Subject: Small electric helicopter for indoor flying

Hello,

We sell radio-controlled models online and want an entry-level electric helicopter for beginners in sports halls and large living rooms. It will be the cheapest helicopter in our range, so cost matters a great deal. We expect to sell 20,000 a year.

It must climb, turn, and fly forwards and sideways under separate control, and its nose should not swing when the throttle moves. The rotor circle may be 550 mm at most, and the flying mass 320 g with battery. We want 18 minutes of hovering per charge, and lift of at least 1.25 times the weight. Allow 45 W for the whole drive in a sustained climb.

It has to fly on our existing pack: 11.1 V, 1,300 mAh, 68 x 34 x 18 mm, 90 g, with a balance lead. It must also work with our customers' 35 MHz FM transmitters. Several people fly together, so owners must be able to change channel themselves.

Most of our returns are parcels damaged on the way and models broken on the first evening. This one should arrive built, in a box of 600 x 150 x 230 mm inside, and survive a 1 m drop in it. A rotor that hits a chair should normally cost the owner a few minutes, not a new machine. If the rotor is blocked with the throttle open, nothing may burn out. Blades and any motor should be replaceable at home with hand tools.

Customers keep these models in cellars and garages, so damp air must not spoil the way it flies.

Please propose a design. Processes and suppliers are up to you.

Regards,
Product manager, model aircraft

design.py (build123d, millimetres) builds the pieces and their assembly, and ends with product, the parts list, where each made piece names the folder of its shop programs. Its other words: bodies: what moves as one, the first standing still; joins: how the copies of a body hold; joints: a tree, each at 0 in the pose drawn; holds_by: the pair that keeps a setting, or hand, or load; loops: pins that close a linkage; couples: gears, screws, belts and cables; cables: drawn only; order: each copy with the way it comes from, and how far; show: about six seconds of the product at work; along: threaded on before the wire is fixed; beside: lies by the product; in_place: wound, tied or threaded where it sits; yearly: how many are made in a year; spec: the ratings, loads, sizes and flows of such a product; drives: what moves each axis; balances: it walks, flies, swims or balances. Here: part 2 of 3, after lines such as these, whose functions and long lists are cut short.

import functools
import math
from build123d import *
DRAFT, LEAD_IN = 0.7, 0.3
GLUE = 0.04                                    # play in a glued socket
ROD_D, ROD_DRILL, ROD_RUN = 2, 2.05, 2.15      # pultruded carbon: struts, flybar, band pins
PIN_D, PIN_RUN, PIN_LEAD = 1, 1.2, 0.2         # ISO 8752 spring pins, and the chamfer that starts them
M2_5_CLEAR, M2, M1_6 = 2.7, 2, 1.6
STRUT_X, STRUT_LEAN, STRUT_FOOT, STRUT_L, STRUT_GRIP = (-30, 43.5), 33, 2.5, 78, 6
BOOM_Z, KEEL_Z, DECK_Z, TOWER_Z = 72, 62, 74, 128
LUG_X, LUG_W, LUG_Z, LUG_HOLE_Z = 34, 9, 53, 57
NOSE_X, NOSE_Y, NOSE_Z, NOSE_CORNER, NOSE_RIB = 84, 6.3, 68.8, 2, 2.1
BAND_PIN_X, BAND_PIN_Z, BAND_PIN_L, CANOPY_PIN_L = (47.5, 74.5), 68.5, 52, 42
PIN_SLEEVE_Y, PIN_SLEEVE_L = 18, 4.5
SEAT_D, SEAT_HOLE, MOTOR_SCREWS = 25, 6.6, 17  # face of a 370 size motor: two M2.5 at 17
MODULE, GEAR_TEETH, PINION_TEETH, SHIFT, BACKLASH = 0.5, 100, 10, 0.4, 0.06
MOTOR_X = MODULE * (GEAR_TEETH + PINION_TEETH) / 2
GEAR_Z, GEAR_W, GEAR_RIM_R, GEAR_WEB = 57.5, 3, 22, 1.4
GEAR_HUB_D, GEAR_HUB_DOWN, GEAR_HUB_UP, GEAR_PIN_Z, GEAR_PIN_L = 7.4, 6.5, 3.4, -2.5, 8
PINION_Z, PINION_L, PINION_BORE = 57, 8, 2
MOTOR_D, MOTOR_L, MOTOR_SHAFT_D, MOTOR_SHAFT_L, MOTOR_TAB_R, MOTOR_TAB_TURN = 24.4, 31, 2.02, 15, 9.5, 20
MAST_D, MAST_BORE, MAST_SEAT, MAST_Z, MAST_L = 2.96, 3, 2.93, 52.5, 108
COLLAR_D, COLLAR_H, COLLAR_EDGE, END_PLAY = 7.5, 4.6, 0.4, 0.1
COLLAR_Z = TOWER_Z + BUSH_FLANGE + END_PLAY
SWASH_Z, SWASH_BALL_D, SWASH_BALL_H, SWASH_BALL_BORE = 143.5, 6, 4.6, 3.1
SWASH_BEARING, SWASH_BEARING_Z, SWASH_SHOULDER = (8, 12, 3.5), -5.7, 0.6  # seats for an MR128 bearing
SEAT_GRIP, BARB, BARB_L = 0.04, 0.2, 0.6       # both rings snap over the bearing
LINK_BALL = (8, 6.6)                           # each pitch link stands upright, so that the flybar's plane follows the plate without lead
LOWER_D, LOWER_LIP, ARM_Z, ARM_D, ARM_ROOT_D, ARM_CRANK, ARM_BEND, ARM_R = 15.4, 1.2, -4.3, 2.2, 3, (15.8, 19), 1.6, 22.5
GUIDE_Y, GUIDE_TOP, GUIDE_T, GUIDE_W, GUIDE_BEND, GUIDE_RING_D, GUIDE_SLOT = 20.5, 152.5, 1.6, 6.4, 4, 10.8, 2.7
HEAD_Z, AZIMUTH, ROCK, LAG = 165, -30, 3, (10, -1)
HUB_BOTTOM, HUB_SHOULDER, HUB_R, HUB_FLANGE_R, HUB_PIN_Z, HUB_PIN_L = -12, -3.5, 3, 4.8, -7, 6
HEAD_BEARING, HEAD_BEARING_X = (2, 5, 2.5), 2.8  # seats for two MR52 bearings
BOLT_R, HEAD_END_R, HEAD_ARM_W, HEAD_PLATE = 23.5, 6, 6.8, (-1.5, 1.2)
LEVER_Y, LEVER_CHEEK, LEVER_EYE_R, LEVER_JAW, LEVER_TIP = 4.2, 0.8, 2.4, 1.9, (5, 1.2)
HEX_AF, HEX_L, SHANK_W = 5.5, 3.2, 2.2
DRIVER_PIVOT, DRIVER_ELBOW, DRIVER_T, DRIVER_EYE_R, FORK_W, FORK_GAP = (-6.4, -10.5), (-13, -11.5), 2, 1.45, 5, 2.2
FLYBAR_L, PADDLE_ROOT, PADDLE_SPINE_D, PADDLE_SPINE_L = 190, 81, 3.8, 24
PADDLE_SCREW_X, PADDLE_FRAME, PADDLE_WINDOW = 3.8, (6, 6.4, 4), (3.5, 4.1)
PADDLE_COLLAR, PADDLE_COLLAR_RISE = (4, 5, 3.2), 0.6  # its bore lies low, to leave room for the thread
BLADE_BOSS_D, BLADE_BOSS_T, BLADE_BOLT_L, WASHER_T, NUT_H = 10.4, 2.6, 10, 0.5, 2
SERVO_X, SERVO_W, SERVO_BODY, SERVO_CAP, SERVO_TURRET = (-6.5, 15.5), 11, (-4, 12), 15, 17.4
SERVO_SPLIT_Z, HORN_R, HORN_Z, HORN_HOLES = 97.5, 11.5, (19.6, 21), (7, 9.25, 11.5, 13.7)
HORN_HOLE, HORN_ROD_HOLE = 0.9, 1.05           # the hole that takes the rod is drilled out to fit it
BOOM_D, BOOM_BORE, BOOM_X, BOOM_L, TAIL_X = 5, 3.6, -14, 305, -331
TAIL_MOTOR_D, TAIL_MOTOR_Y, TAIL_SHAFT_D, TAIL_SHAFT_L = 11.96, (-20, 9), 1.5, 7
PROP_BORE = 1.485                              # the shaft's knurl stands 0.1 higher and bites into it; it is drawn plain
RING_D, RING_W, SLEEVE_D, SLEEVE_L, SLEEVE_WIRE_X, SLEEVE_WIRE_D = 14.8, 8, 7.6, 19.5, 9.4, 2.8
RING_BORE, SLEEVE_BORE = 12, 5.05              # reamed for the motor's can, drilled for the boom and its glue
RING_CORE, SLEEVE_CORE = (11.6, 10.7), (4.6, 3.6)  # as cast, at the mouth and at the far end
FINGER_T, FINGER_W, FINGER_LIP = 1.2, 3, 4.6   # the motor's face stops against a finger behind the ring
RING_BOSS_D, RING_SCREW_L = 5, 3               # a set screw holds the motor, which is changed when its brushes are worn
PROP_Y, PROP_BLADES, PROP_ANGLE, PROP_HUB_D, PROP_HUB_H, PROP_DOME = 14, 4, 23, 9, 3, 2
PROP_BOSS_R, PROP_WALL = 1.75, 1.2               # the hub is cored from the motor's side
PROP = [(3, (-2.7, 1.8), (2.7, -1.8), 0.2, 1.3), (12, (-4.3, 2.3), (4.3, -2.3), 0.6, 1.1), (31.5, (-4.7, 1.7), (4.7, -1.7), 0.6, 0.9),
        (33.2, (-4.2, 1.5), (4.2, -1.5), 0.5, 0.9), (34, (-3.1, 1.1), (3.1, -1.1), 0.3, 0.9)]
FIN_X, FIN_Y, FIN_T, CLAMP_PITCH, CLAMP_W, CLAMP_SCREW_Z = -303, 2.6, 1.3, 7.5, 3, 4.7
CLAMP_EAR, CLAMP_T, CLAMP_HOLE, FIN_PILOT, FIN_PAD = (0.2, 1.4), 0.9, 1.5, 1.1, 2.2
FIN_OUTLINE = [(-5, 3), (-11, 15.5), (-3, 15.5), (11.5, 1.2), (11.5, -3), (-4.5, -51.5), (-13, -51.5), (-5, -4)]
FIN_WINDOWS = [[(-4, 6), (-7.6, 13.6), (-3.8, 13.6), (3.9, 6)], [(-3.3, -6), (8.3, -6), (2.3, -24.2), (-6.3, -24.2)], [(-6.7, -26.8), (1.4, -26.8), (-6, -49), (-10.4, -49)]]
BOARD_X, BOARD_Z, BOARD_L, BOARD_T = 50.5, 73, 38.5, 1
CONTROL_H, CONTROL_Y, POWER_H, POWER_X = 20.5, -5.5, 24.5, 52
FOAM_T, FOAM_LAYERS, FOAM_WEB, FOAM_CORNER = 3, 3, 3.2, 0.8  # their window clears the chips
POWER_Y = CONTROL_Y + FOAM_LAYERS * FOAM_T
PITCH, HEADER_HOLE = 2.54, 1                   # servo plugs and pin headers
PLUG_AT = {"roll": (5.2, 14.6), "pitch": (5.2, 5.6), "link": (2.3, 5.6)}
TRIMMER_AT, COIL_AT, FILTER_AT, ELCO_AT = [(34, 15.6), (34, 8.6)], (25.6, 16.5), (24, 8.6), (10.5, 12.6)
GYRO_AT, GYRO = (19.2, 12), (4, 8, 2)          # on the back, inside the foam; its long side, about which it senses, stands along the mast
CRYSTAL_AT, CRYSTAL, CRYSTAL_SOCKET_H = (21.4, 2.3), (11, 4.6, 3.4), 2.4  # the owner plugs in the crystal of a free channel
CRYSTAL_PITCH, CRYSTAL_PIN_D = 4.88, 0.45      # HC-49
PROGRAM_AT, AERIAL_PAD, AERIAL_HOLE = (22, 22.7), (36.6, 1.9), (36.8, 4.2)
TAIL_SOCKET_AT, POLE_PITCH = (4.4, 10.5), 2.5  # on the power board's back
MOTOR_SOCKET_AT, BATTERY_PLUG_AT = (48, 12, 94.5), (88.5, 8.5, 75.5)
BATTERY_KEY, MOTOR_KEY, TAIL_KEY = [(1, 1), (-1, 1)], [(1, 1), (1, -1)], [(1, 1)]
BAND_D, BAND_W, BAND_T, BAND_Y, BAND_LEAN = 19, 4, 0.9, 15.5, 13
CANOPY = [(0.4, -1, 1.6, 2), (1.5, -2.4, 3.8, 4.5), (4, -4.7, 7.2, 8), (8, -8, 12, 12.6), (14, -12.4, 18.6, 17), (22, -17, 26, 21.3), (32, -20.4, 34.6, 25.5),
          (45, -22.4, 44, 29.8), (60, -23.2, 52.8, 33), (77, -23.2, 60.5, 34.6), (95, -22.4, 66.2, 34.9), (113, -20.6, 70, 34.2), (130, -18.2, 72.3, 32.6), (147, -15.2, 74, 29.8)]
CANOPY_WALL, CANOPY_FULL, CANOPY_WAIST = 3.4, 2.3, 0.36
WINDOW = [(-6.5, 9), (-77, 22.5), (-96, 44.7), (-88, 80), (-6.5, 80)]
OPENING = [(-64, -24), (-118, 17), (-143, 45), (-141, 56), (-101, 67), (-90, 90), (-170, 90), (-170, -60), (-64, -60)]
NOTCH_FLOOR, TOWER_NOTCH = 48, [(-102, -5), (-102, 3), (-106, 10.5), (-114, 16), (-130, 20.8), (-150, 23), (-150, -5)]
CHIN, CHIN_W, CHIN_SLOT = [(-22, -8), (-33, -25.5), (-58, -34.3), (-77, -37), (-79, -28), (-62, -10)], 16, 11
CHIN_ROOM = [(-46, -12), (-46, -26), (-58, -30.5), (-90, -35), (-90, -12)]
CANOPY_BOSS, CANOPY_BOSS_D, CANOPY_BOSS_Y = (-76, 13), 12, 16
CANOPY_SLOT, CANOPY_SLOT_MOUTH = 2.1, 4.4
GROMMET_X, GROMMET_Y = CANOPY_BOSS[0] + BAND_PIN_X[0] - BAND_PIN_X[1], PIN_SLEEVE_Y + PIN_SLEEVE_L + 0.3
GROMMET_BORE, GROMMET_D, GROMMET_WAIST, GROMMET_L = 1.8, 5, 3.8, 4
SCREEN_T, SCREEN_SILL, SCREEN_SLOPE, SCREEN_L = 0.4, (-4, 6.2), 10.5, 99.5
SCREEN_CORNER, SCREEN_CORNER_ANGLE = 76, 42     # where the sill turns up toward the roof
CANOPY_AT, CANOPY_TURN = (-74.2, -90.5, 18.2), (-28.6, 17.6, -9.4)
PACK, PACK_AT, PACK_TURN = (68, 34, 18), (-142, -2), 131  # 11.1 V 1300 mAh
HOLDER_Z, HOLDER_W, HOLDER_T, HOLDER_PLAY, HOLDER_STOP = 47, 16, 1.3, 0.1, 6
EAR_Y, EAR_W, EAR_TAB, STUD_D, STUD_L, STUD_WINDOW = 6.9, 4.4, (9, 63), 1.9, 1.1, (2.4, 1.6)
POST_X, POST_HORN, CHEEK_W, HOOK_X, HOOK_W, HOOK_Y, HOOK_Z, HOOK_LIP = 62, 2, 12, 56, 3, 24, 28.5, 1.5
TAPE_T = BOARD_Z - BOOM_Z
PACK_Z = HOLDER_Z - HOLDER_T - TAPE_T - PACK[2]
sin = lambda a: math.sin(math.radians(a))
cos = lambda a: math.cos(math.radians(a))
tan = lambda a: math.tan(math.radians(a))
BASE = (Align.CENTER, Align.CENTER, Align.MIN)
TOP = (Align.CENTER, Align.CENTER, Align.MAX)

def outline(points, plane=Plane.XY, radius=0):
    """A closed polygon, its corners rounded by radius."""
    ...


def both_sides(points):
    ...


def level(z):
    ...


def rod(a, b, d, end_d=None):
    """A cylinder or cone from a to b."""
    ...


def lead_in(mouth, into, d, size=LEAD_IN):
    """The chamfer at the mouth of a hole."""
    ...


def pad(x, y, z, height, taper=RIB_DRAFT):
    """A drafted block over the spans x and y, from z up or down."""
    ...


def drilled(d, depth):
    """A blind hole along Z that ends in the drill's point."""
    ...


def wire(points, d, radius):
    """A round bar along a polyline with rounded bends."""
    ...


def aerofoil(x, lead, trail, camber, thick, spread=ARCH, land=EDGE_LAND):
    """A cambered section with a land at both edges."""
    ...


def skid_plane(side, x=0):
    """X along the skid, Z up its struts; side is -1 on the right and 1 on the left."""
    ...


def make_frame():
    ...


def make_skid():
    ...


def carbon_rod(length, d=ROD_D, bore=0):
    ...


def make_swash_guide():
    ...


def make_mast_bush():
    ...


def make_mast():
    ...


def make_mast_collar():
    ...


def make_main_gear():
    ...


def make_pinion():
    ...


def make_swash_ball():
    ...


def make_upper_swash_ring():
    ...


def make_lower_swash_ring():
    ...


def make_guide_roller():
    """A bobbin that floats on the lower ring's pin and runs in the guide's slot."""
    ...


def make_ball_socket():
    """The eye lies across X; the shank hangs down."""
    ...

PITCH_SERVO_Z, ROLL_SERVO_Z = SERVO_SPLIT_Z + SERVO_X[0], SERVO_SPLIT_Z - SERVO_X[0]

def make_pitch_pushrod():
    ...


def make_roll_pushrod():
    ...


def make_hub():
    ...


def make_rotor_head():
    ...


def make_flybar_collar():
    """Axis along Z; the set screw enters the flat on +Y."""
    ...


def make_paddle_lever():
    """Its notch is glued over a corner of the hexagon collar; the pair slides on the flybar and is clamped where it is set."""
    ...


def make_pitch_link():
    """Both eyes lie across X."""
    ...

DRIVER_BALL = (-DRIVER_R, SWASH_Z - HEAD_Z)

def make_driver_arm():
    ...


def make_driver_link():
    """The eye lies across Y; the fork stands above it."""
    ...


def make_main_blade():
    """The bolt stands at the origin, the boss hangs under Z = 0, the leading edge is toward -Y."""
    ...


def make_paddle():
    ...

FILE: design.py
def make_paddle_collar():
    """Axis along Z; the screw enters the face on +Y."""
    width, height, length = PADDLE_COLLAR
    with BuildPart() as collar:
        with BuildSketch():
            with Locations((0, PADDLE_COLLAR_RISE)):
                Rectangle(width, height)
            Circle(ROD_DRILL / 2, mode=Mode.SUBTRACT)
        extrude(amount=length)
        add(lead_in((0, 0, 0), (0, 0, 1), ROD_DRILL), mode=Mode.SUBTRACT)
        add(rod((0, 0, length / 2), (0, height, length / 2), M1_6), mode=Mode.SUBTRACT)
    return collar.part


# ---------------------------------------------------------------- tail

SLEEVE_FLOOR = BOOM_X - BOOM_L - TAIL_X
RING_BOSS_X = -TAIL_MOTOR_D / 2 - RING_SCREW_L


def ring_cores():
    """The cast holes that open to the right: the ring's, and the wires' way into the sleeve."""
    w = RING_W / 2
    return [rod((0, -w, 0), (0, w, 0), *RING_CORE), rod((SLEEVE_WIRE_X, 0, 0), (SLEEVE_WIRE_X, -5, 0), SLEEVE_WIRE_D, SLEEVE_WIRE_D + 0.5)]


def sleeve_core():
    mouth, floor = (d / 2 for d in SLEEVE_CORE)
    with BuildPart() as core:
        revolve(outline([(SLEEVE_WIRE_X - 1, 0), (SLEEVE_WIRE_X - 1, 1.5), (SLEEVE_FLOOR, floor), (SLEEVE_L, mouth), (SLEEVE_L, 0)]), Axis.X)
    return core.part


def tail_mount_casting():
    with BuildPart() as mount:
        r, core, w = RING_D / 2, RING_CORE[0] / 2, RING_W / 2
        add([rod((5, 0, 0), (SLEEVE_L, 0, 0), SLEEVE_D), rod((-5, 0, 0), (RING_BOSS_X, 0, 0), RING_BOSS_D + 0.4, RING_BOSS_D)])
        revolve(outline(both_sides([(0, w), (core, w), (r, w - 0.1)])), Axis.Y)
        back, inner, face = 0.1 - r, 0.1 + FINGER_T - r, TAIL_MOTOR_Y[1]
        finger = [(inner, w - 1), (inner, face), (-FINGER_LIP, face), (-FINGER_LIP, face + FINGER_T), (back - 0.2, face + FINGER_T), (back - 1, 0), (inner, 0)]
        extrude(outline(finger), FINGER_W / 2, both=True)
        add([*ring_cores(), sleeve_core()], mode=Mode.SUBTRACT)
    return mount.part


def make_tail_mount():
    """The motor's ring lies about Y; the sleeve for the boom points to +X."""
    with BuildPart() as mount:
        add(tail_mount_casting())
        Cylinder(RING_BORE / 2, RING_W + 1, rotation=(90, 0, 0), mode=Mode.SUBTRACT)
        add(Pos(SLEEVE_L, 0, 0) * Rot(0, -90, 0) * drilled(SLEEVE_BORE, SLEEVE_L - SLEEVE_FLOOR), mode=Mode.SUBTRACT)
        add([lead_in((0, -RING_W / 2, 0), (0, 1, 0), RING_BORE), lead_in((SLEEVE_L, 0, 0), (-1, 0, 0), SLEEVE_BORE)], mode=Mode.SUBTRACT)
        add(rod((RING_BOSS_X, 0, 0), (0, 0, 0), M2), mode=Mode.SUBTRACT)
    return mount.part


def make_tail_propeller():
    """Axis along Z, which points away from the motor."""
    with BuildPart() as propeller:
        r, h = PROP_HUB_D / 2, PROP_HUB_H
        with BuildSketch(Plane.XZ):
            with BuildLine():
                Polyline((0, h + PROP_DOME), (0, -h), (r, -h), (r, h - 0.4))
                ThreePointArc((r, h - 0.4), (0.62 * r, h + 0.65 * PROP_DOME), (0, h + PROP_DOME))
            make_face()
        revolve(axis=Axis.Z)
        blade = Solid.make_loft([aerofoil(*row).outer_wire() for row in PROP], ruled=True)
        with PolarLocations(0, PROP_BLADES):
            add(blade)
        revolve(outline([(PROP_BOSS_R, -h), (r - PROP_WALL, -h), (r - PROP_WALL - 0.2, h - 0.6), (PROP_BOSS_R + 0.15, h - 0.6)], Plane.XZ), Axis.Z, mode=Mode.SUBTRACT)
        with BuildSketch(level(-h)):
            Circle(PROP_BORE / 2)
        extrude(amount=TAIL_MOTOR_Y[1] + TAIL_SHAFT_L - PROP_Y + h, mode=Mode.SUBTRACT)
        add(lead_in((0, 0, -h), (0, 0, 1), PROP_BORE), mode=Mode.SUBTRACT)
    return propeller.part


def make_tail_fin():
    """In the boom's axis; the lattice lies on its left side."""
    with BuildPart() as fin:
        face = Plane.XZ.offset(-FIN_Y - FIN_T)
        with BuildSketch(face):
            add(outline(FIN_OUTLINE, radius=0.7))
            add([outline(window, radius=0.5) for window in FIN_WINDOWS], mode=Mode.SUBTRACT)
            RectangleRounded(CLAMP_PITCH + 2 * FIN_PAD, 2 * (CLAMP_SCREW_Z + FIN_PAD), 1.5)
        extrude(amount=FIN_T)
        with BuildSketch(Plane.XZ.offset(-FIN_Y)):
            with GridLocations(CLAMP_PITCH, 1, 2, 1):
                SlotCenterToCenter(2 * CLAMP_SCREW_Z, CLAMP_W + 0.2, rotation=90)
        extrude(amount=FIN_Y - CLAMP_EAR[0])
        Cylinder(BOOM_D / 2, 30, rotation=(0, 90, 0), mode=Mode.SUBTRACT)
        with Locations(Plane.XZ):
            with GridLocations(CLAMP_PITCH, 2 * CLAMP_SCREW_Z, 2, 2):
                Cylinder(FIN_PILOT / 2, 10, mode=Mode.SUBTRACT)
    return fin.part


def make_fin_clamp():
    with BuildPart() as clamp:
        with BuildSketch(Plane.XZ.offset(CLAMP_EAR[0])):
            SlotCenterToCenter(2 * CLAMP_SCREW_Z, CLAMP_W, rotation=90)
            with GridLocations(1, 2 * CLAMP_SCREW_Z, 1, 2):
                Circle(CLAMP_HOLE / 2, mode=Mode.SUBTRACT)
        extrude(amount=CLAMP_EAR[1] - CLAMP_EAR[0])
        Cylinder(BOOM_D / 2 + CLAMP_T, CLAMP_W - 0.6, rotation=(0, 90, 0))
        Cylinder(BOOM_D / 2, 5, rotation=(0, 90, 0), mode=Mode.SUBTRACT)
        with Locations((0, 5 - CLAMP_EAR[0], 0)):
            Box(10, 10, 20, mode=Mode.SUBTRACT)
    return clamp.part


# ---------------------------------------------------------------- boards

CRYSTAL_PADS = [(CRYSTAL_AT[0] + s * CRYSTAL_PITCH / 2, CRYSTAL_AT[1]) for s in (1, -1)]
TAIL_PADS = [(TAIL_SOCKET_AT[0] + s * POLE_PITCH / 2, TAIL_SOCKET_AT[1]) for s in (1, -1)]
PROGRAM_PADS = [(PROGRAM_AT[0] + (k - 1.5) * PITCH, PROGRAM_AT[1]) for k in range(4)]


def bare_board(height, pins):
    with BuildPart() as board:
        Box(BOARD_L, height, BOARD_T, align=Align.MIN)
        with Locations(*((*at, BOARD_T) for at in pins)):
            Hole(HEADER_HOLE / 2, 2 * BOARD_T)
    return board.part


def make_control_board():
    return bare_board(CONTROL_H, [AERIAL_HOLE, *CRYSTAL_PADS, *((x, y + k * PITCH) for x, y in PLUG_AT.values() for k in (-1, 0, 1))])


def make_power_board():
    return bare_board(POWER_H, [*TAIL_PADS, *PROGRAM_PADS])


FOAM_SIZE, TAPE_SIZE = (BOARD_L - 1.5, CONTROL_H + 0.5), (NOSE_X - BOARD_X, 2 * NOSE_Y + 0.4)


def make_foam_spacer():
    with BuildPart() as spacer:
        with BuildSketch():
            RectangleRounded(*FOAM_SIZE, FOAM_CORNER)
            RectangleRounded(*(v - 2 * FOAM_WEB for v in FOAM_SIZE), FOAM_CORNER, mode=Mode.SUBTRACT)
        extrude(amount=FOAM_T)
    return spacer.part


def make_foam_tape():
    with BuildPart() as tape:
        with BuildSketch():
            RectangleRounded(*TAPE_SIZE, FOAM_CORNER)
        extrude(amount=TAPE_T)
    return tape.part


# ---------------------------------------------------------------- battery holder

def holder_wall(points, plane, width):
    """An upright wall that is widest at the top of the holder's floor, and drafted from there up and down."""
    with BuildPart() as wall:
        extrude(outline(points, plane), width, both=True)
        across, lean = Plane(plane.origin, x_dir=plane.z_dir, z_dir=plane.z_dir.cross(Vector(0, 0, 1))), 30 * tan(DRAFT)
        extrude(outline([(s * (width / 2 - lean * abs(k)), HOLDER_Z + 30 * k * s) for s in (1, -1) for k in (-1, 0, 1)], across), 100, both=True, mode=Mode.INTERSECT)
    return wall.part


def ear_profile(side):
    """An ear, in Y and Z: a leaf beside the lug, and a tab that leans out for a fingernail."""
    foot, knee, (tab_y, tab_z), lean = HOLDER_Z - HOLDER_T, LUG_HOLE_Z + STUD_D, EAR_TAB, 0.12
    inner = [(EAR_Y - lean, foot), (EAR_Y, knee), (tab_y, tab_z)]
    outer = [(tab_y + HOLDER_T, tab_z), (EAR_Y + HOLDER_T, knee), (EAR_Y + HOLDER_T - lean, foot)]
    return [(side * y, z) for y, z in (*inner, *outer)]


def stud_window(side):
    """The room under a stud, which the core reaches through the floor."""
    (width, depth), floor, back = STUD_WINDOW, HOLDER_Z - HOLDER_T, EAR_Y + 0.1
    return pad((LUG_X - width / 2, LUG_X + width / 2), sorted((side * (back - depth), side * back)), floor, LUG_HOLE_Z - floor)


def make_battery_holder():
    t, floor, half = HOLDER_T, HOLDER_Z - HOLDER_T, HOLDER_W / 2
    length, width = PACK[0] / 2 + HOLDER_PLAY, PACK[1] / 2 + HOLDER_PLAY
    with BuildPart() as holder:
        # Floor, with a stop at each end of the pack and a cheek with a hook at each side
        spine = [(0, floor), (length, floor), (length + 0.15, floor - HOLDER_STOP), (length + t + 0.1, floor - HOLDER_STOP), (length + t - 0.1, HOLDER_Z), (0, HOLDER_Z)]
        foot = width + 0.3
        cheek = [(0, floor), (width, floor), (foot, HOOK_Z), (foot + t, HOOK_Z), (width + t, HOLDER_Z), (0, HOLDER_Z)]
        hook = [(foot + 0.3, HOOK_Z), (HOOK_Y - t, HOOK_Z), (HOOK_Y - t + 0.2, HOOK_Z - HOOK_LIP), (HOOK_Y, HOOK_Z - HOOK_LIP), (HOOK_Y - 0.1, HOOK_Z + t), (foot + 0.3, HOOK_Z + 2 * t)]
        for s in (-1, 1):
            add(holder_wall([(LUG_X + s * x, z) for x, z in spine], Plane.XZ, HOLDER_W))
            add(holder_wall([(s * y, z) for y, z in cheek], Plane.YZ.offset(HOOK_X), CHEEK_W))
            extrude(outline([(s * y, z) for y, z in hook], Plane.YZ.offset(HOOK_X)), HOOK_W / 2, both=True)
        for s in (-1, 1):
            # Ear, with a stud that is bevelled on top
            add(holder_wall(ear_profile(s), Plane.YZ.offset(LUG_X), EAR_W))
            add(stud_window(s), mode=Mode.SUBTRACT)
            with BuildPart() as stud:
                add(rod((LUG_X, s * (EAR_Y + 0.5), LUG_HOLE_Z), (LUG_X, s * (EAR_Y - STUD_L), LUG_HOLE_Z), STUD_D))
                bevel = [(EAR_Y, STUD_D / 2 + 0.2), (EAR_Y - STUD_L, 0), (EAR_Y - STUD_L, STUD_D)]
                extrude(outline([(s * y, LUG_HOLE_Z + z) for y, z in bevel], Plane.YZ.offset(LUG_X)), STUD_D, both=True, mode=Mode.SUBTRACT)
            # A seat under each end of the lugs
            x = LUG_X + s * (LUG_W - 0.6) / 2
            add(pad((x - t / 2, x + t / 2), (-EAR_Y, EAR_Y), HOLDER_Z, LUG_Z - HOLDER_Z - HOLDER_PLAY))
        # The post, with its gusset, bears under the nose and takes it between two horns
        wide, rise = NOSE_Y + HOLDER_PLAY, NOSE_Z - HOLDER_Z
        add(pad((POST_X - 0.9, POST_X + 0.9), (-half, half), HOLDER_Z, rise + POST_HORN))
        extrude(outline([(y, z) for z, y in both_sides([(NOSE_Z, wide), (NOSE_Z + POST_HORN, wide + 0.3)])], Plane.YZ.offset(POST_X)), 2, both=True, mode=Mode.SUBTRACT)
        loft([outline(both_sides([(POST_X - reach, thick / 2), (POST_X, thick / 2)]), level(z)) for reach, thick, z in ((16, t, HOLDER_Z), (1.5, t - 0.4, NOSE_Z - 3))])
    return holder.part


# ---------------------------------------------------------------- canopy

def canopy_rows(grow):
    """The rows, moved outward by grow along the skin's normal."""
    rows = []
    for k, row in enumerate(CANOPY):
        a, b = CANOPY[max(k - 1, 0)], CANOPY[min(k + 1, len(CANOPY) - 1)]
        bottom, top, half = (row[i] + way * grow * math.hypot(1, (b[i] - a[i]) / (b[0] - a[0])) for i, way in ((1, -1), (2, 1), (3, 1)))
        if row[0] > -grow and top - bottom > 1:
            rows.append((row[0], bottom, top, half, row[1] + CANOPY_WAIST * (row[2] - row[1])))
    return rows


def canopy_body(grow=0, sides=(1,), seam=0):
    """The solid inside the skin, left of the seam or on both sides."""
    sections = []
    for u, bottom, top, half, waist in canopy_rows(grow):
        turns = range(-90, 91, 15)
        curve = [(abs(cos(a)) ** (2 / CANOPY_FULL) * (abs(a) < 90), waist + ((top if a > 0 else bottom) - waist) * abs(sin(a)) ** (2 / CANOPY_FULL)) for a in turns]
        edges = [Edge.make_spline([Vector(-u, seam + s * (half - seam) * f, z) for f, z in curve], [Vector(0, way * s * half * 0.4, 0) for way in (1, -1)], parameters=list(range(len(curve))), scale=False) for s in sides]
        sections.append(Wire(edges if len(sides) == 2 else [*edges, Edge.make_line((-u, seam, top), (-u, seam, bottom))]))
    return Solid.make_loft(sections)


def side_cut(points, radius):
    with BuildPart() as cut:
        extrude(outline(points, Plane.XZ, radius), 60, both=True)
    return cut.part


@functools.cache
def canopy_skin():
    """The left half before it is hollowed: body and chin, less window and rear opening."""
    with BuildPart() as chin:
        extrude(outline(CHIN, Plane.XZ, 5), CHIN_W, dir=(0, 1, 0))
        fillet(chin.faces().sort_by(Axis.Y)[-1].edges(), 3.5)
    with BuildPart() as skin:
        add(canopy_body())
        add([side_cut(WINDOW, 4), side_cut(OPENING, 6)], mode=Mode.SUBTRACT)
        add(chin.part)
    return skin.part


@functools.cache
def canopy_room():
    """What is hollowed out of the left half: the cabin, the chin and the tower's notch, less the slotted front boss and the grommet's boss."""
    x, z = CANOPY_BOSS
    with BuildPart() as room:
        add(canopy_body(-CANOPY_WALL, seam=-1))
        extrude(outline(CHIN_ROOM, Plane.XZ.offset(2), 2), CHIN_SLOT + 2, dir=(0, 1, 0))
        extrude(outline(TOWER_NOTCH, level(NOTCH_FLOOR), 4), 40)
        add([rod((at, y, z), (at, 40, z), CANOPY_BOSS_D, CANOPY_BOSS_D + 3) for at, y in ((x, CANOPY_BOSS_Y), (GROMMET_X, GROMMET_Y))], mode=Mode.SUBTRACT)
        slot = both_sides([(ROD_D / 2, CANOPY_SLOT / 2), (-ROD_D, CANOPY_SLOT / 2), (-CANOPY_BOSS_D / 2 - 1.5, CANOPY_SLOT_MOUTH / 2)])
        floor = CANOPY_PIN_L / 2 + 0.5
        extrude(outline([(x + u, z + v) for u, v in slot], Plane.XZ.offset(-floor)), floor - CANOPY_BOSS_Y + 1, taper=-1)
        add(rod((GROMMET_X, GROMMET_Y + GROMMET_L, z), (GROMMET_X, GROMMET_Y - 1, z), GROMMET_D + GLUE, GROMMET_D + 0.2))
    return room.part


def make_left_canopy_half():
    with BuildPart() as half:
        add(canopy_skin())
        add(canopy_room(), mode=Mode.SUBTRACT)
    return half.part


def make_right_canopy_half():
    with BuildPart() as half:
        add(mirror(make_left_canopy_half(), Plane.XZ, mode=Mode.PRIVATE))
    return half.part


SCREEN_PLACE = Location((SCREEN_SILL[0], 0, SCREEN_SILL[1]), (0, SCREEN_SLOPE, 0))


def screen_body(grow):
    return canopy_body(grow, (1, -1)).moved(SCREEN_PLACE.inverse())


def make_windscreen():
    """It stands on its sill, at Z = 0, and laps over the rim of the window."""
    with BuildPart() as screen:
        add(screen_body(GLUE + SCREEN_T))
        with Locations((10 - (SCREEN_L + 10) / 2, 0, 0)):
            Box(SCREEN_L + 10, 100, 80, align=BASE, mode=Mode.INTERSECT)
        with Locations(Location((-SCREEN_CORNER, 0, 0), (0, SCREEN_CORNER_ANGLE, 0))):
            Box(100, 100, 40, align=TOP, mode=Mode.SUBTRACT)
        add(screen_body(GLUE), mode=Mode.SUBTRACT)
    return screen.part


# ---------------------------------------------------------------- bought parts

def ring(bore, outside, width):
    with BuildPart() as part:
        Cylinder(outside / 2, width, align=BASE)
        Hole(bore / 2)
    return part.part


def rubber_band():
    """It hangs from the origin, its lower end pushed toward -Y."""
    with BuildPart() as band:
        with Locations((0, BAND_D / 2, BAND_T - BAND_D / 2)):
            add(ring(BAND_D - 2 * BAND_T, BAND_D, 2 * BAND_D), rotation=(90, 0, 0))
        with Locations(Rot(-BAND_LEAN, 0, 0)):
            Box(2 * BAND_D, BAND_W * cos(BAND_LEAN), 3 * BAND_D, mode=Mode.INTERSECT)
    return band.part


def canopy_grommet():
    """Its mouth, at Z = 0, is a funnel for the pin."""
    bore, r, waist, third = GROMMET_BORE / 2, GROMMET_D / 2, GROMMET_WAIST / 2, GROMMET_L / 3
    with BuildPart() as grommet:
        revolve(outline([(bore + 0.7, 0), (r, 0), (r, third), (waist, third), (waist, 2 * third), (r, 2 * third), (r, GROMMET_L), (bore, GROMMET_L), (bore, 0.7)], Plane.XZ), Axis.Z)
    return grommet.part


def wire_sleeve():
    """It lines the tail wires' way round the corner from the side hole into the boom."""
    path = [(0, -4.4, 0), (0, 0, 0), (5, 0, 0)]
    with BuildPart() as sleeve:
        add(wire(path, SLEEVE_WIRE_D, 1.6))
        add(wire(path, 2, 1.6), mode=Mode.SUBTRACT)
    return sleeve.part


def bearing(bore, outside, width, edge):
    """Inner and outer ring, each chamfered where it is seated."""
    middle = bore + 0.36 * (outside - bore)
    rings = ring(bore, middle, width), ring(middle + 0.1, outside, width)
    return [chamfer(part.edges().filter_by(GeomType.CIRCLE).group_by(SortBy.RADIUS)[k], edge) for part, k in zip(rings, (0, -1))]


def pan_screw(d, length, head_d, head_h, slotted=False):
    with BuildPart() as screw:
        Cylinder(head_d / 2, head_h, align=BASE)
        fillet(screw.faces().sort_by(Axis.Z)[-1].edges(), 0.25 * head_h if slotted else 0.55 * head_h)
        Cylinder(d / 2, length, align=TOP)
        chamfer(screw.faces().sort_by(Axis.Z)[0].edges(), 0.12 * d)
        with Locations((0, 0, head_h / 2)):
            for turn in (0,) if slotted else (0, 90):
                Box(head_d * (1.2 if slotted else 0.55), 0.25 * d, head_h, rotation=(0, 0, turn), align=BASE, mode=Mode.SUBTRACT)
    return screw.part


def set_screw(d, length, key):
    with BuildPart() as screw:
        Cylinder(d / 2, length, align=TOP)
        chamfer(screw.faces().sort_by(Axis.Z)[0].edges(), 0.12 * d)
        with BuildSketch():
            RegularPolygon(key / 2, 6, major_radius=False)
        extrude(amount=-0.8, mode=Mode.SUBTRACT)
    return screw.part


def nylon_nut():
    with BuildPart() as nut:
        with BuildSketch():
            RegularPolygon(2.5, 6, major_radius=False)
        extrude(amount=NUT_H)
        Hole(2.5 / 2)
    return nut.part


def spring_pin(length):
    with BuildPart() as pin:
        Cylinder(PIN_D / 2, length, align=BASE)
        chamfer(pin.edges().filter_by(GeomType.CIRCLE), 0.08)
        Hole(0.3)
        with Locations((0, PIN_D / 2, 0)):
            Box(0.1, PIN_D, length, align=BASE, mode=Mode.SUBTRACT)
    return pin.part


def main_motor():
    """Can and armature; the mounting face is at Z = 0 and the shaft points down."""
    r = MOTOR_D / 2
    with BuildPart() as can:
        Cylinder(r, MOTOR_L, align=BASE)
        fillet(can.faces().sort_by(Axis.Z)[0].edges(), 1)
        chamfer(can.faces().sort_by(Axis.Z)[-1].edges(), 0.4)
        revolve(outline([(r - 0.25, MOTOR_L - 2.4), (r + 1, MOTOR_L - 2.4), (r + 1, MOTOR_L - 2), (r - 0.25, MOTOR_L - 2)], Plane.XZ), Axis.Z, mode=Mode.SUBTRACT)
        add([rod((0, 0, 0), (0, 0, -1.7), SEAT_HOLE - 0.2), rod((0, 0, MOTOR_L), (0, 0, MOTOR_L + 2), 7.4, 6.4)])
        add([rod((0, 0, 4), (0, 0, MOTOR_L - 3), MOTOR_D - 2), rod((0, 0, -2), (0, 0, MOTOR_L + 3), MOTOR_SHAFT_D + 0.04)], mode=Mode.SUBTRACT)
        with BuildSketch(Plane((0, 0, 23.2), z_dir=(sin(8), -cos(8), 0), x_dir=(cos(8), sin(8), 0))):
            SlotOverall(11, 2.8)
        extrude(amount=r + 1, both=True, mode=Mode.SUBTRACT)
        # The seam and the stakes that hold the magnets, and the crimps of the end cap
        revolve(outline([(r - 0.2, 4.8), (r + 1, 4.8), (r + 1, 5.1), (r - 0.2, 5.1)], Plane.XZ), Axis.Z, mode=Mode.SUBTRACT)
        for turn in (-113, -51, 67, 129):
            with BuildSketch(Plane((r * cos(turn), r * sin(turn), 2.7), z_dir=(cos(turn), sin(turn), 0), x_dir=(-sin(turn), cos(turn), 0))):
                SlotOverall(2.6, 1.3)
            extrude(amount=0.6, both=True, mode=Mode.SUBTRACT)
        with Locations((0, 0, MOTOR_L)):
            with PolarLocations(r, 4, MOTOR_TAB_TURN + 45):
                Box(1.6, 2.6, 2, mode=Mode.SUBTRACT)
        with GridLocations(MOTOR_SCREWS, 1, 2, 1):
            Cylinder(2.5 / 2, 4, align=BASE, mode=Mode.SUBTRACT)
        with Locations((0, 0, MOTOR_L)):
            with PolarLocations(7, 4, 55):
                Cylinder(0.9, 2, mode=Mode.SUBTRACT)
            with PolarLocations(MOTOR_TAB_R, 2, MOTOR_TAB_TURN):
                Box(0.5, 2, 3.2, align=BASE)
    with BuildPart() as armature:
        s = MOTOR_SHAFT_D / 2
        revolve(outline([(0, -MOTOR_SHAFT_L), (s - 0.2, -MOTOR_SHAFT_L), (s, 0.2 - MOTOR_SHAFT_L), (s, 4.05), (3, 4.05), (3, 6), (8.5, 7), (8.5, 24.5), (3, 26), (3, MOTOR_L - 3.05), (s, MOTOR_L - 3.05), (s, MOTOR_L + 2.05), (1.8, MOTOR_L + 2.05), (1.8, MOTOR_L + 2.6), (0, MOTOR_L + 2.6)], Plane.XZ), Axis.Z)
    return can.part, armature.part


TAIL_MOTOR_L, TAIL_TAB_R = TAIL_MOTOR_Y[1] - TAIL_MOTOR_Y[0], 4.2


def tail_motor():
    """Can and shaft; the front face is at Z = 0 and the shaft points up."""
    with BuildPart() as can:
        Cylinder(TAIL_MOTOR_D / 2, TAIL_MOTOR_L, align=TOP)
        fillet(can.edges().filter_by(GeomType.CIRCLE), 0.6)
        revolve(outline([(5.8, 2.2 - TAIL_MOTOR_L), (7, 2.2 - TAIL_MOTOR_L), (7, 2.6 - TAIL_MOTOR_L), (5.8, 2.6 - TAIL_MOTOR_L)], Plane.XZ), Axis.Z, mode=Mode.SUBTRACT)
        Cylinder(2, 0.8, align=BASE)
        with Locations((0, 0, -TAIL_MOTOR_L)):
            with GridLocations(1, 2 * TAIL_TAB_R, 1, 2):
                Box(1.6, 0.4, 2.2, align=TOP)
        add([rod((0, 0, 1), (0, 0, 2 - TAIL_MOTOR_L), TAIL_SHAFT_D + 0.04), rod((0, 0, -2), (0, 0, 5 - TAIL_MOTOR_L), 7)], mode=Mode.SUBTRACT)
    with BuildPart() as shaft:
        add([rod((0, 0, 2.05 - TAIL_MOTOR_L), (0, 0, TAIL_SHAFT_L), TAIL_SHAFT_D), rod((0, 0, -2.05), (0, 0, 5.05 - TAIL_MOTOR_L), 6.4)])
    return can.part, shaft.part


def disc_capacitor(lean, legs=4, spread=2.5, d=6):
    """Its two legs stand on Z = 0; the disc leans toward -X."""
    centre = Vector(-(legs - 1.5 + d / 2) * sin(lean), 0, 1.5 + (legs - 1.5 + d / 2) * cos(lean))
    with BuildPart() as capacitor:
        with Locations(Plane(centre, z_dir=(cos(lean), 0, sin(lean)))):
            Cylinder(d / 2, 2.2)
        fillet(capacitor.edges().filter_by(GeomType.CIRCLE), 0.9)
        for y in (-spread / 2, spread / 2):
            add(wire([(0, y, 0), (0, y, 1.5), (centre.X, y, centre.Z)], 0.5, 0.6))
    return capacitor.part


def tail_capacitor():
    """A disc that lies on the tail motor's end, with a leg to each terminal."""
    with BuildPart() as capacitor:
        Cylinder(2.7, 2.2, align=BASE)
        fillet(capacitor.edges().filter_by(GeomType.CIRCLE), 0.9)
        add(rod((0, 0.2 - TAIL_TAB_R, 1.1), (0, TAIL_TAB_R - 0.2, 1.1), 0.5))
    return capacitor.part

def servo():
    """Case and output with its horn, which points to -Y."""
    (x0, x1), (z0, z1) = SERVO_X, SERVO_BODY
    with BuildPart() as case:
        with BuildSketch(level(z0)):
            with Locations(((x0 + x1) / 2, 0)):
                RectangleRounded(x1 - x0, SERVO_W, 0.8)
        extrude(amount=z1 - z0)
        for z in (z0 + 2.5, z1 - 1):
            with BuildSketch(level(z)):
                with Locations(((x0 + x1) / 2, 0)):
                    Rectangle(x1 - x0 + 2, SERVO_W + 2)
                    RectangleRounded(x1 - x0 - 0.5, SERVO_W - 0.5, 0.6, mode=Mode.SUBTRACT)
            extrude(amount=0.3, mode=Mode.SUBTRACT)
        with BuildSketch(level(z1)):
            with Locations(((x0 + x1) / 2, 0)):
                RectangleRounded(x1 - x0 - 0.6, SERVO_W - 0.6, 2.5)
        extrude(amount=SERVO_CAP - z1)
        fillet(case.faces().sort_by(Axis.Z)[-1].edges(), 1)
        with BuildSketch(level(z1)):
            Circle(4.9)
            with Locations((3.5, 0)):
                SlotCenterToCenter(5, 5.4)
        extrude(amount=SERVO_TURRET - z1)
        add(rod((0, 0, z1 - 3), (0, 0, SERVO_TURRET), 4.1), mode=Mode.SUBTRACT)
    with BuildPart() as output:
        add(rod((0, 0, z1 - 2.95), (0, 0, HORN_Z[0]), 4))
        add(rod((0, 0, SERVO_TURRET + 0.3), (0, 0, HORN_Z[0]), 6.6))
        with BuildSketch(level(HORN_Z[0])):
            Circle(3.3)
            with Locations((0, 0.3 - HORN_HOLES[-1])):
                Circle(2.1)
            Polygon((-3.2, 0), (-2.1, 0.3 - HORN_HOLES[-1]), (2.1, 0.3 - HORN_HOLES[-1]), (3.2, 0), align=None)
            for r in HORN_HOLES:
                with Locations((0, -r)):
                    Circle((HORN_ROD_HOLE if r == HORN_R else HORN_HOLE) / 2, mode=Mode.SUBTRACT)
        extrude(amount=HORN_Z[1] - HORN_Z[0])
        add(rod((0, 0, HORN_Z[1]), (0, 0, HORN_Z[1] - 5), 1.6), mode=Mode.SUBTRACT)
    return case.part, output.part


PLUG_H, HEADER_H, PIN_OUT = 10, 2.5, 5.5


def pin_header(pins, length=PIN_OUT):
    with BuildPart() as header:
        Box(PITCH, pins * PITCH, HEADER_H, align=BASE)
        with Locations((0, 0, -BOARD_T)):
            with GridLocations(1, PITCH, 1, pins):
                Box(0.64, 0.64, BOARD_T + HEADER_H + length, align=BASE)
    return header.part


def servo_plug():
    """Three-pole housing at 2.54 pitch, with two bevels as its key."""
    with BuildPart() as plug:
        Box(2.6, 3 * PITCH + 0.3, PLUG_H, align=BASE)
        chamfer(plug.edges().filter_by(Axis.Z).group_by(Axis.X)[-1], 0.5)
        with GridLocations(1, PITCH, 1, 3):
            Box(0.6, 0.64, PIN_OUT, align=BASE, mode=Mode.SUBTRACT)
            with Locations((0, 0, PIN_OUT)):
                Box(1.5, 1.5, PLUG_H, align=BASE, mode=Mode.SUBTRACT)
    return plug.part


def trimmer(size, height):
    """A square body with a round, slotted adjuster: a trimming potentiometer or a tuned coil."""
    with BuildPart() as part:
        with BuildSketch():
            RectangleRounded(size, size, 0.6)
        extrude(amount=height)
        revolve(outline([(0.27 * size, height), (0.36 * size, height), (0.36 * size, height - 1), (0.27 * size, height - 1)], Plane.XZ), Axis.Z, mode=Mode.SUBTRACT)
        with Locations((0, 0, height)):
            Box(0.6 * size, 0.5, 1.2, rotation=(0, 0, 40), mode=Mode.SUBTRACT)
    return part.part


def package(length, width, height, edge=0.4):
    with BuildPart() as part:
        Box(length, width, height, align=BASE)
        fillet(part.edges().filter_by(Axis.Z), edge)
    return part.part


def crystal():
    """The socket, with its legs in the board and a pair of spring jaws for each pin, and the crystal in its black grip, which stands on it."""
    length, width, height = CRYSTAL
    with BuildPart() as socket:
        add(package(length, width, CRYSTAL_SOCKET_H))
        with GridLocations(CRYSTAL_PITCH, 1, 2, 1):
            Cylinder(0.4, BOARD_T, align=TOP)
            Box(CRYSTAL_PIN_D, 0.7, CRYSTAL_SOCKET_H, align=BASE, mode=Mode.SUBTRACT)  # the jaws, spread by the pin
    with BuildPart() as can:
        add(package(length, width, height, 0.8))
        fillet(can.faces().sort_by(Axis.Z)[-1].edges(), 0.4)
        with GridLocations(CRYSTAL_PITCH, 1, 2, 1):
            Cylinder(CRYSTAL_PIN_D / 2, CRYSTAL_SOCKET_H - 0.2, align=TOP)
    return socket.part, can.part


def electrolytic():
    """Lying on the board, below the two pads that its legs are bent down to."""
    with BuildPart() as can:
        add(rod((0, -2, 3.15), (0, -12, 3.15), 6.3))
        fillet(can.edges().filter_by(GeomType.CIRCLE), 0.7)
        for x in (-1.25, 1.25):
            add(wire([(x, -3, 3.15), (x, 2, 3.15), (x, 2, 0)], 0.5, 1.5))
    return can.part


def keyed_section(width, height, key, plane):
    """A rectangle with the corners that key names bevelled."""
    with BuildSketch(plane) as section:
        Rectangle(width, height)
        chamfer([v for v in section.vertices() if (math.copysign(1, v.X), math.copysign(1, v.Y)) in key], 1)
    return section.sketch


def two_pole_socket(length, key):
    """Its mouth faces -X."""
    with BuildPart() as socket:
        Box(length, 6.4, 4.4, align=BASE)
        extrude(keyed_section(5, 2.8, key, Plane.YZ.shift_origin((0, 0, 2.2)).offset(-length / 2)), 4, mode=Mode.SUBTRACT)
    return socket.part


def two_pole_plug(length, key):
    """Its nose reaches from the origin to +X."""
    with BuildPart() as plug:
        Box(length, 6, 4, align=(Align.MAX, Align.CENTER, Align.CENTER))
        extrude(keyed_section(5, 2.84, key, Plane.YZ), 4)
        with Locations((-length / 2, 3, 0)):
            Box(length - 2, 1, 1.2)
    return plug.part


def board_socket(length, key):
    """A two-pole socket with two legs; its mouth faces -X."""
    with BuildPart() as socket:
        add(two_pole_socket(length, key))
        add([rod((length / 2, s * POLE_PITCH / 2, 2.2), (length / 2 + BOARD_T, s * POLE_PITCH / 2, 2.2), 0.8) for s in (-1, 1)])
    return socket.part


def balance_plug():
    """JST XH housing, four poles at 2.5, with its two guide ribs; the wires enter from -X."""
    with BuildPart() as plug:
        Box(7.5, 4 * POLE_PITCH + 0.8, 4.1, align=BASE)
        with Locations((0, 0, 4.1)):
            with GridLocations(1, 3 * POLE_PITCH, 1, 2):
                Box(5, 0.9, 0.7, align=BASE)
        with Locations((3.75, 0, 2)):
            with GridLocations(1, POLE_PITCH, 1, 4):
                Box(8, 1, 1, mode=Mode.SUBTRACT)
    return plug.part


def battery():
    with BuildPart() as pack:
        Box(*PACK, align=BASE)
        fillet(pack.edges(), 2)
    return pack.part


# ---------------------------------------------------------------- places

MAST = Rot(0, 0, AZIMUTH)
HUB = MAST * Pos(0, 0, HEAD_Z)
HEAD = HUB * Rot(ROCK, 0, 0)
FEATHER = math.degrees(math.asin(LINK_BALL[1] * tan(ROCK) / LINK_BALL[0]))  # what the head's rock gives over a level swashplate
FLYBAR = HEAD * Rot(0, FEATHER, 0)
SWASH = Pos(0, 0, SWASH_Z)
SIDES = (Rot(0, 0, 0), Rot(0, 0, 180))
ALONG_X, ALONG_Y = Rot(0, 90, 0), Rot(-90, 0, 0)
BOLTS = [HEAD * side * Pos(BOLT_R, 0, 0) for side in SIDES]
BLADES = [bolt * Pos(0, 0, HEAD_PLATE[0]) * Rot(0, 0, lag) for bolt, lag in zip(BOLTS, LAG)]
PADDLES = [FLYBAR * side * Rot(0, 0, 90) * Pos(PADDLE_ROOT, 0, 0) for side in SIDES]
LINKS = [MAST * SWASH * side * Pos(*LINK_BALL, 0) for side in SIDES]
toward = lambda a, b: HUB * Pos(0, *a) * Rot(-math.degrees(math.atan2(b[0] - a[0], b[1] - a[1])), 0, 0)
DRIVER_ARM, DRIVER_LINK = toward(DRIVER_PIVOT, DRIVER_ELBOW), toward(DRIVER_BALL, DRIVER_ELBOW)
ROLL_SERVO = Plane((-HORN_R, 0, ROLL_SERVO_Z), x_dir=(0, 0, 1), z_dir=(0, -1, 0)).location
PITCH_SERVO = Plane((0, -HORN_R, PITCH_SERVO_Z), x_dir=(0, 0, -1), z_dir=(-1, 0, 0)).location
ROLL_ROD, PITCH_ROD = Rot(0, 0, -90) * Pos(ARM_R, 0, 0), Rot(0, 0, 180) * Pos(ARM_R, 0, 0)
MOTOR = Pos(MOTOR_X, 0, DECK_Z)
# A gap of the pinion faces the gear tooth that is nearest to it
PINION_TURN = 180 / PINION_TEETH - (AZIMUTH % (360 / GEAR_TEETH)) * GEAR_TEETH / PINION_TEETH
TAIL = Pos(TAIL_X, 0, BOOM_Z)
TAIL_MOTOR = TAIL * Pos(0, TAIL_MOTOR_Y[1], 0) * ALONG_Y
FIN = Pos(FIN_X, 0, BOOM_Z)
CLAMPS = [FIN * Pos(s * CLAMP_PITCH / 2, 0, 0) for s in (-1, 1)]
facing_right = lambda x, y, z: Plane((x, y, z), x_dir=(1, 0, 0), z_dir=(0, -1, 0)).location
CONTROL, POWER = facing_right(BOARD_X, CONTROL_Y, BOARD_Z), facing_right(POWER_X, POWER_Y + BOARD_T, BOARD_Z)
on_control = lambda at, up=0: CONTROL * Pos(*at, BOARD_T + up)
MOTOR_SOCKET = Pos(*MOTOR_SOCKET_AT) * Pos(0, 0, 2.2) * Rot(-90, 0, 0) * Pos(0, 0, -2.2)
MOTOR_PLUG = MOTOR_SOCKET * Pos(-3, 0, 2.2)
BATTERY_PLUG = Location(BATTERY_PLUG_AT, (0, 90, 0)) * Rot(90, 0, 0)
CANOPY_PLACE = Pos(*CANOPY_AT) * Rot(0, 0, CANOPY_TURN[0]) * Rot(0, CANOPY_TURN[1], 0) * Rot(CANOPY_TURN[2], 0, 0)
PACK_PLACE = Pos(*PACK_AT, 0) * Rot(0, 0, PACK_TURN)
TAIL_SOCKET = POWER * Pos(*TAIL_SOCKET_AT, -3) * Plane((0, 0, 0), x_dir=(0, 0, 1), z_dir=(0, 1, 0)).location * Pos(0, 0, -2.2)
TAIL_PLUG = TAIL_SOCKET * Pos(-3, 0, 2.2)
# Beside the tail motor, in line with the wires' hole in the mount; its mouth faces right
TAIL_MOTOR_SOCKET = TAIL * Pos(SLEEVE_WIRE_X - 2.2, -11, 0) * Plane((0, 0, 0), x_dir=(0, 1, 0), z_dir=(1, 0, 0)).location
TAIL_MOTOR_PLUG = TAIL_MOTOR_SOCKET * Pos(-3, 0, 2.2)
PACK_END = PACK_PLACE * Pos(PACK[0] / 2, 0, 0)
BATTERY_SOCKET, BALANCE_PLUG = PACK_END * Pos(50, 6, 0) * Rot(0, 0, 180), PACK_END * Pos(22, -6, 0)
GROMMETS = [CANOPY_PLACE * Pos(GROMMET_X, s * GROMMET_Y, CANOPY_BOSS[1]) * Rot(-90 * s, 0, 0) for s in (1, -1)]

if __name__ == "__main__":
    skid, strut, bush, grommet = make_skid(), carbon_rod(STRUT_L), make_mast_bush(), canopy_grommet()
    lever, collar, link, socket = make_paddle_lever(), make_flybar_collar(), make_pitch_link(), make_ball_socket()
    blade, paddle, paddle_collar = make_main_blade(), make_paddle(), make_paddle_collar()
    clamp, spacer, tape = make_fin_clamp(), make_foam_spacer(), make_foam_tape()
    (motor_can, armature), (tail_can, tail_shaft), (servo_case, servo_output) = main_motor(), tail_motor(), servo()
    (swash_inner, swash_outer), (head_inner, head_outer) = bearing(*SWASH_BEARING, BARB), bearing(*HEAD_BEARING, 0.1)
    motor_screw, horn_screw, paddle_screw, fin_screw = pan_screw(2.5, 5, 5, 2.1), pan_screw(2, 4, 3.6, 1.2), set_screw(M1_6, 2.5, 0.7), pan_screw(1.4, 5, 2.5, 0.9)
    blade_bolt, blade_nut, blade_washer = pan_screw(2.5, BLADE_BOLT_L, 5.4, 2.2, slotted=True), nylon_nut(), ring(M2_5_CLEAR, 6, WASHER_T)
    collar_screw, driver_pin, capacitor = set_screw(M1_6, 4, 0.7), spring_pin(FORK_W), disc_capacitor(38)
    header, plug, pot, band, sleeve = pin_header(3), servo_plug(), trimmer(6, 4), rubber_band(), ring(1.5, 3.5, PIN_SLEEVE_L)
    crystal_socket, channel_crystal = crystal()
    tail_plug = two_pole_plug(4, TAIL_KEY)
    under_blade = HEAD_PLATE[0] - BLADE_BOSS_T
    hexagon = LEVER_Y + LEVER_CHEEK
    assembly = Compound(children=[
        Location() * make_frame(),  # Frame-1
        *[skid_plane(side).location * skid for side in (-1, 1)],  # Skid
        *[skid_plane(side, x).location * Pos(0, 0, STRUT_FOOT) * strut for side in (-1, 1) for x in STRUT_X],  # Strut
        Pos(BAND_PIN_X[0], -BAND_PIN_L / 2, BAND_PIN_Z) * ALONG_Y * carbon_rod(BAND_PIN_L),  # Band pin-1
        Pos(BAND_PIN_X[1], -CANOPY_PIN_L / 2, BAND_PIN_Z) * ALONG_Y * carbon_rod(CANOPY_PIN_L),  # Canopy pin-1
        *[Pos(BAND_PIN_X[0], 0, BAND_PIN_Z) * side * Pos(0, PIN_SLEEVE_Y, 0) * ALONG_Y * sleeve for side in SIDES],  # Pin sleeve
        *[Pos(BAND_PIN_X[0], 0, BAND_PIN_Z) * side * Pos(0, -BAND_Y, ROD_D / 2) * band for side in SIDES],  # Battery band
        Pos(0, 0, TOWER_Z) * bush,  # Mast bush-1
        Pos(0, 0, KEEL_Z) * Rot(180, 0, 0) * bush,  # Mast bush-2
        Location() * make_swash_guide(),  # Swash guide-1
        MOTOR * motor_can,  # Main motor-1
        MOTOR * armature,  # Main motor armature-1
        Pos(MOTOR_X, 0, PINION_Z) * Rot(0, 0, PINION_TURN) * make_pinion(),  # Pinion-1
        *[Pos(MOTOR_X + s * MOTOR_SCREWS / 2, 0, BOOM_Z) * Rot(180, 0, 0) * motor_screw for s in (-1, 1)],  # Motor screw
        *[MOTOR * Rot(0, 0, MOTOR_TAB_TURN) * side * Pos(MOTOR_TAB_R, 2.5, MOTOR_L) * capacitor for side in SIDES],  # Motor capacitor
        MAST * Pos(0, 0, MAST_Z) * make_mast(),  # Mast-1
        MAST * Pos(0, 0, GEAR_Z) * make_main_gear(),  # Main gear-1
        MAST * Pos(-GEAR_PIN_L / 2, 0, GEAR_Z + GEAR_PIN_Z) * ALONG_X * spring_pin(GEAR_PIN_L),  # Gear pin-1
        MAST * Pos(0, 0, COLLAR_Z) * Rot(0, 0, 90) * make_mast_collar(),  # Mast collar-1
        MAST * Pos(0, MAST_D / 2 + 2.5, COLLAR_Z + COLLAR_H / 2) * ALONG_Y * set_screw(M2, 2.5, 0.9),  # Mast collar screw-1
        MAST * SWASH * make_swash_ball(),  # Swash ball-1
        MAST * SWASH * make_upper_swash_ring(),  # Upper swash ring-1
        SWASH * Pos(0, 0, SWASH_BEARING_Z) * swash_inner,  # Swash bearing inner-1
        SWASH * Pos(0, 0, SWASH_BEARING_Z) * swash_outer,  # Swash bearing outer-1
        SWASH * make_lower_swash_ring(),  # Lower swash ring-1
        SWASH * Pos(0, GUIDE_Y, ARM_Z) * ALONG_Y * make_guide_roller(),  # Guide roller-1
        HUB * make_hub(),  # Hub-1
        HUB * Pos(-HUB_PIN_L / 2, 0, HUB_PIN_Z) * ALONG_X * spring_pin(HUB_PIN_L),  # Hub pin-1
        *[HUB * side * Pos(HEAD_BEARING_X, 0, 0) * ALONG_X * head_inner for side in SIDES],  # Head bearing inner
        *[HUB * side * Pos(HEAD_BEARING_X, 0, 0) * ALONG_X * head_outer for side in SIDES],  # Head bearing outer
        DRIVER_ARM * make_driver_arm(),  # Driver arm-1
        DRIVER_LINK * make_driver_link(),  # Driver link-1
        *[HUB * Pos(-FORK_W / 2, *at) * ALONG_X * driver_pin for at in (DRIVER_PIVOT, DRIVER_ELBOW)],  # Driver pin
        HEAD * make_rotor_head(),  # Rotor head-1
        FLYBAR * Pos(0, -FLYBAR_L / 2, 0) * ALONG_Y * carbon_rod(FLYBAR_L),  # Flybar-1
        *[FLYBAR * side * lever for side in SIDES],  # Paddle lever
        *[FLYBAR * side * Pos(0, hexagon + HEX_L, 0) * Rot(90, 0, 0) * collar for side in SIDES],  # Flybar collar
        *[FLYBAR * side * Pos(0, hexagon + HEX_L / 2, ROD_D / 2 + 4) * collar_screw for side in SIDES],  # Flybar collar screw
        *[place * paddle for place in PADDLES],  # Paddle
        *[place * Pos(PADDLE_SCREW_X - PADDLE_WINDOW[0] / 2, 0, 0) * Plane.YZ.location * paddle_collar for place in PADDLES],  # Paddle collar
        *[place * Pos(PADDLE_SCREW_X - (PADDLE_WINDOW[0] - PADDLE_COLLAR[2]) / 2, 0, ROD_D / 2 + 2.5) * paddle_screw for place in PADDLES],  # Paddle screw
        *[place * link for place in LINKS],  # Pitch link
        *[place * blade for place in BLADES],  # Main blade
        *[place * Pos(0, 0, HEAD_PLATE[1]) * Rot(0, 0, 130) * blade_bolt for place in BOLTS],  # Blade bolt
        *[place * Pos(0, 0, under_blade - WASHER_T) * blade_washer for place in BOLTS],  # Blade washer
        *[place * Pos(0, 0, under_blade - WASHER_T) * Rot(180, 0, 0) * blade_nut for place in BOLTS],  # Blade nut
        *[place * servo_case for place in (ROLL_SERVO, PITCH_SERVO)],  # Servo
        *[place * servo_output for place in (ROLL_SERVO, PITCH_SERVO)],  # Servo horn
        *[place * Pos(0, 0, HORN_Z[1]) * horn_screw for place in (ROLL_SERVO, PITCH_SERVO)],  # Horn screw
        ROLL_ROD * Pos(0, 0, ROLL_SERVO_Z) * make_roll_pushrod(),  # Roll pushrod-1
        PITCH_ROD * Pos(0, 0, PITCH_SERVO_Z) * make_pitch_pushrod(),  # Pitch pushrod-1
        *[place * SWASH * socket for place in (ROLL_ROD, PITCH_ROD)],  # Ball socket
        Pos(BOOM_X - BOOM_L, 0, BOOM_Z) * ALONG_X * carbon_rod(BOOM_L, BOOM_D, BOOM_BORE),  # Tail boom-1
        TAIL * make_tail_mount(),  # Tail mount-1
        TAIL * Pos(SLEEVE_WIRE_X, 0, 0) * wire_sleeve(),  # Wire grommet-1
        TAIL_MOTOR * tail_can,  # Tail motor-1
        TAIL_MOTOR * tail_shaft,  # Tail motor shaft-1
        TAIL * Pos(RING_BOSS_X, 0, 0) * Rot(0, -90, 0) * set_screw(M2, RING_SCREW_L, 0.9),  # Tail motor screw-1
        TAIL_MOTOR * Pos(0, 0, -TAIL_MOTOR_L - 2.2) * tail_capacitor(),  # Tail capacitor-1
        TAIL * Pos(0, PROP_Y, 0) * ALONG_Y * Rot(0, 0, -PROP_ANGLE) * make_tail_propeller(),  # Tail propeller-1
        FIN * make_tail_fin(),  # Tail fin-1
        *[place * clamp for place in CLAMPS],  # Fin clamp
        *[place * Pos(0, -CLAMP_EAR[1], s * CLAMP_SCREW_Z) * Rot(90, 0, 0) * fin_screw for place in CLAMPS for s in (-1, 1)],  # Fin screw
        Pos(BOARD_X + TAPE_SIZE[0] / 2, 0, BOOM_Z) * tape,  # Foam tape-1
        CONTROL * make_control_board(),  # Control board-1
        POWER * make_power_board(),  # Power board-1
        *[facing_right(POWER_X + FOAM_SIZE[0] / 2, CONTROL_Y + (k + 1) * FOAM_T, BOARD_Z + FOAM_SIZE[1] / 2) * spacer for k in range(FOAM_LAYERS)],  # Foam spacer
        *[on_control(at) * header for at in PLUG_AT.values()],  # Servo header
        *[on_control(at, HEADER_H) * plug for at in PLUG_AT.values()],  # Servo plug
        *[on_control(at) * pot for at in TRIMMER_AT],  # Trimmer
        on_control(COIL_AT) * trimmer(5, 4.5),  # Receiver coil-1
        on_control(FILTER_AT) * package(11, 7, 6),  # Ceramic filter-1
        CONTROL * Pos(*GYRO_AT, 0) * Rot(0, 180, 0) * package(*GYRO),  # Gyro-1
        on_control(CRYSTAL_AT) * crystal_socket,  # Crystal socket-1
        on_control(CRYSTAL_AT, CRYSTAL_SOCKET_H) * channel_crystal,  # Channel crystal-1
        on_control(ELCO_AT) * electrolytic(),  # Electrolytic capacitor-1
        CONTROL * Pos(AERIAL_HOLE[0], 0.4, -0.7) * Rot(90, 0, 0) * ring(0.8, 1.4, 4),  # Aerial sleeve-1
        POWER * Pos(*PROGRAM_AT, BOARD_T) * Rot(0, 0, 90) * pin_header(4, 3.5),  # Programming header-1
        MOTOR_SOCKET * two_pole_socket(6, MOTOR_KEY),  # Motor socket-1
        MOTOR_PLUG * two_pole_plug(7, MOTOR_KEY),  # Motor plug-1
        TAIL_SOCKET * board_socket(6, TAIL_KEY),  # Tail socket-1
        *[place * tail_plug for place in (TAIL_PLUG, TAIL_MOTOR_PLUG)],  # Tail plug
        TAIL_MOTOR_SOCKET * two_pole_socket(6, TAIL_KEY),  # Tail motor socket-1
        BATTERY_PLUG * two_pole_plug(9, BATTERY_KEY),  # Battery plug-1
        PACK_PLACE * battery(),  # Battery-1
        *[PACK_PLACE * Pos(s * PACK[0] / 4, 0, PACK[2]) * tape for s in (-1, 1)],  # Foam tape
        PACK_PLACE * Pos(-LUG_X, 0, -PACK_Z) * make_battery_holder(),  # Battery holder-1
        BALANCE_PLUG * balance_plug(),  # Balance plug-1
        BATTERY_SOCKET * two_pole_socket(10, BATTERY_KEY),  # Battery socket-1
        CANOPY_PLACE * make_left_canopy_half(),  # Left canopy half-1
        CANOPY_PLACE * make_right_canopy_half(),  # Right canopy half-1
        *[place * grommet for place in GROMMETS],  # Canopy grommet
        CANOPY_PLACE * SCREEN_PLACE * make_windscreen(),  # Windscreen-1
    ])

# ---------------------------------------------------------------- product

def point(place, *local):
    return [round(v, 4) for v in (place * Pos(*local)).position]


def way(place, *local):
    return [round(a - b, 5) for a, b in zip((place * Pos(*local)).position, place.position)]


def copies(name, count):
    return [f"{name}-{k + 1}" for k in range(count)]


def made(name, material, finish, **more):
    return {name: {"folder": name.lower().replace(" ", "_"), "material": material, "finish": finish, **more}}


def bought(name, what, finish, material, grams, **more):
    return {name: {"bought": what, "finish": finish, "material": material, "grams": grams, **more}}


def thread(d, pitch, length, male=True):
    return [{"male": male, "d": d, "pitch": pitch, "from": [0, 0, 0], "to": [0, 0, length]}]


def put(names, source, travel):
    return {"put": [names] if isinstance(names, str) else names, "from": list(source), "travel": travel}


def cable(d, colour, points):
    ways = [(Vector(points[min(k + 1, len(points) - 1)]) - Vector(points[max(k - 1, 0)])).normalized() for k in range(len(points))]
    return {"d": d, "finish": f"{colour} plastic", "through": [["frame", [round(v, 2) for v in Vector(p)], [round(v, 3) for v in w]] for p, w in zip(points, ways)]}


def lead(d, colours, ends, stations, plug):
    """Three cores side by side, from their ends along the stations (a point and the step from core to core) into a servo plug."""
    pins = [[point(on_control(PLUG_AT[plug]), 0, k * PITCH, HEADER_H + out) for out in (PLUG_H + 1.6, PLUG_H - 1, PIN_OUT)] for k in (1, 0, -1)]
    return [cable(d, colour, [*ends[k], *(Vector(p) + Vector(step) * (1 - k) for p, step in stations), *pins[k]]) for k, colour in enumerate(colours)]


def twisted(points, side, radius=0.8, turns=2.5):
    """One core of a pair twisted along points that lie in a plane across Y."""
    path = Edge.make_spline([Vector(p) for p in points])
    steps = round(4 * turns)
    return [path @ (t := k / steps) + (Vector(0, 1, 0) * cos(90 * k) + (path % t).cross(Vector(0, 1, 0)) * sin(90 * k)) * side * radius for k in range(steps + 1)]
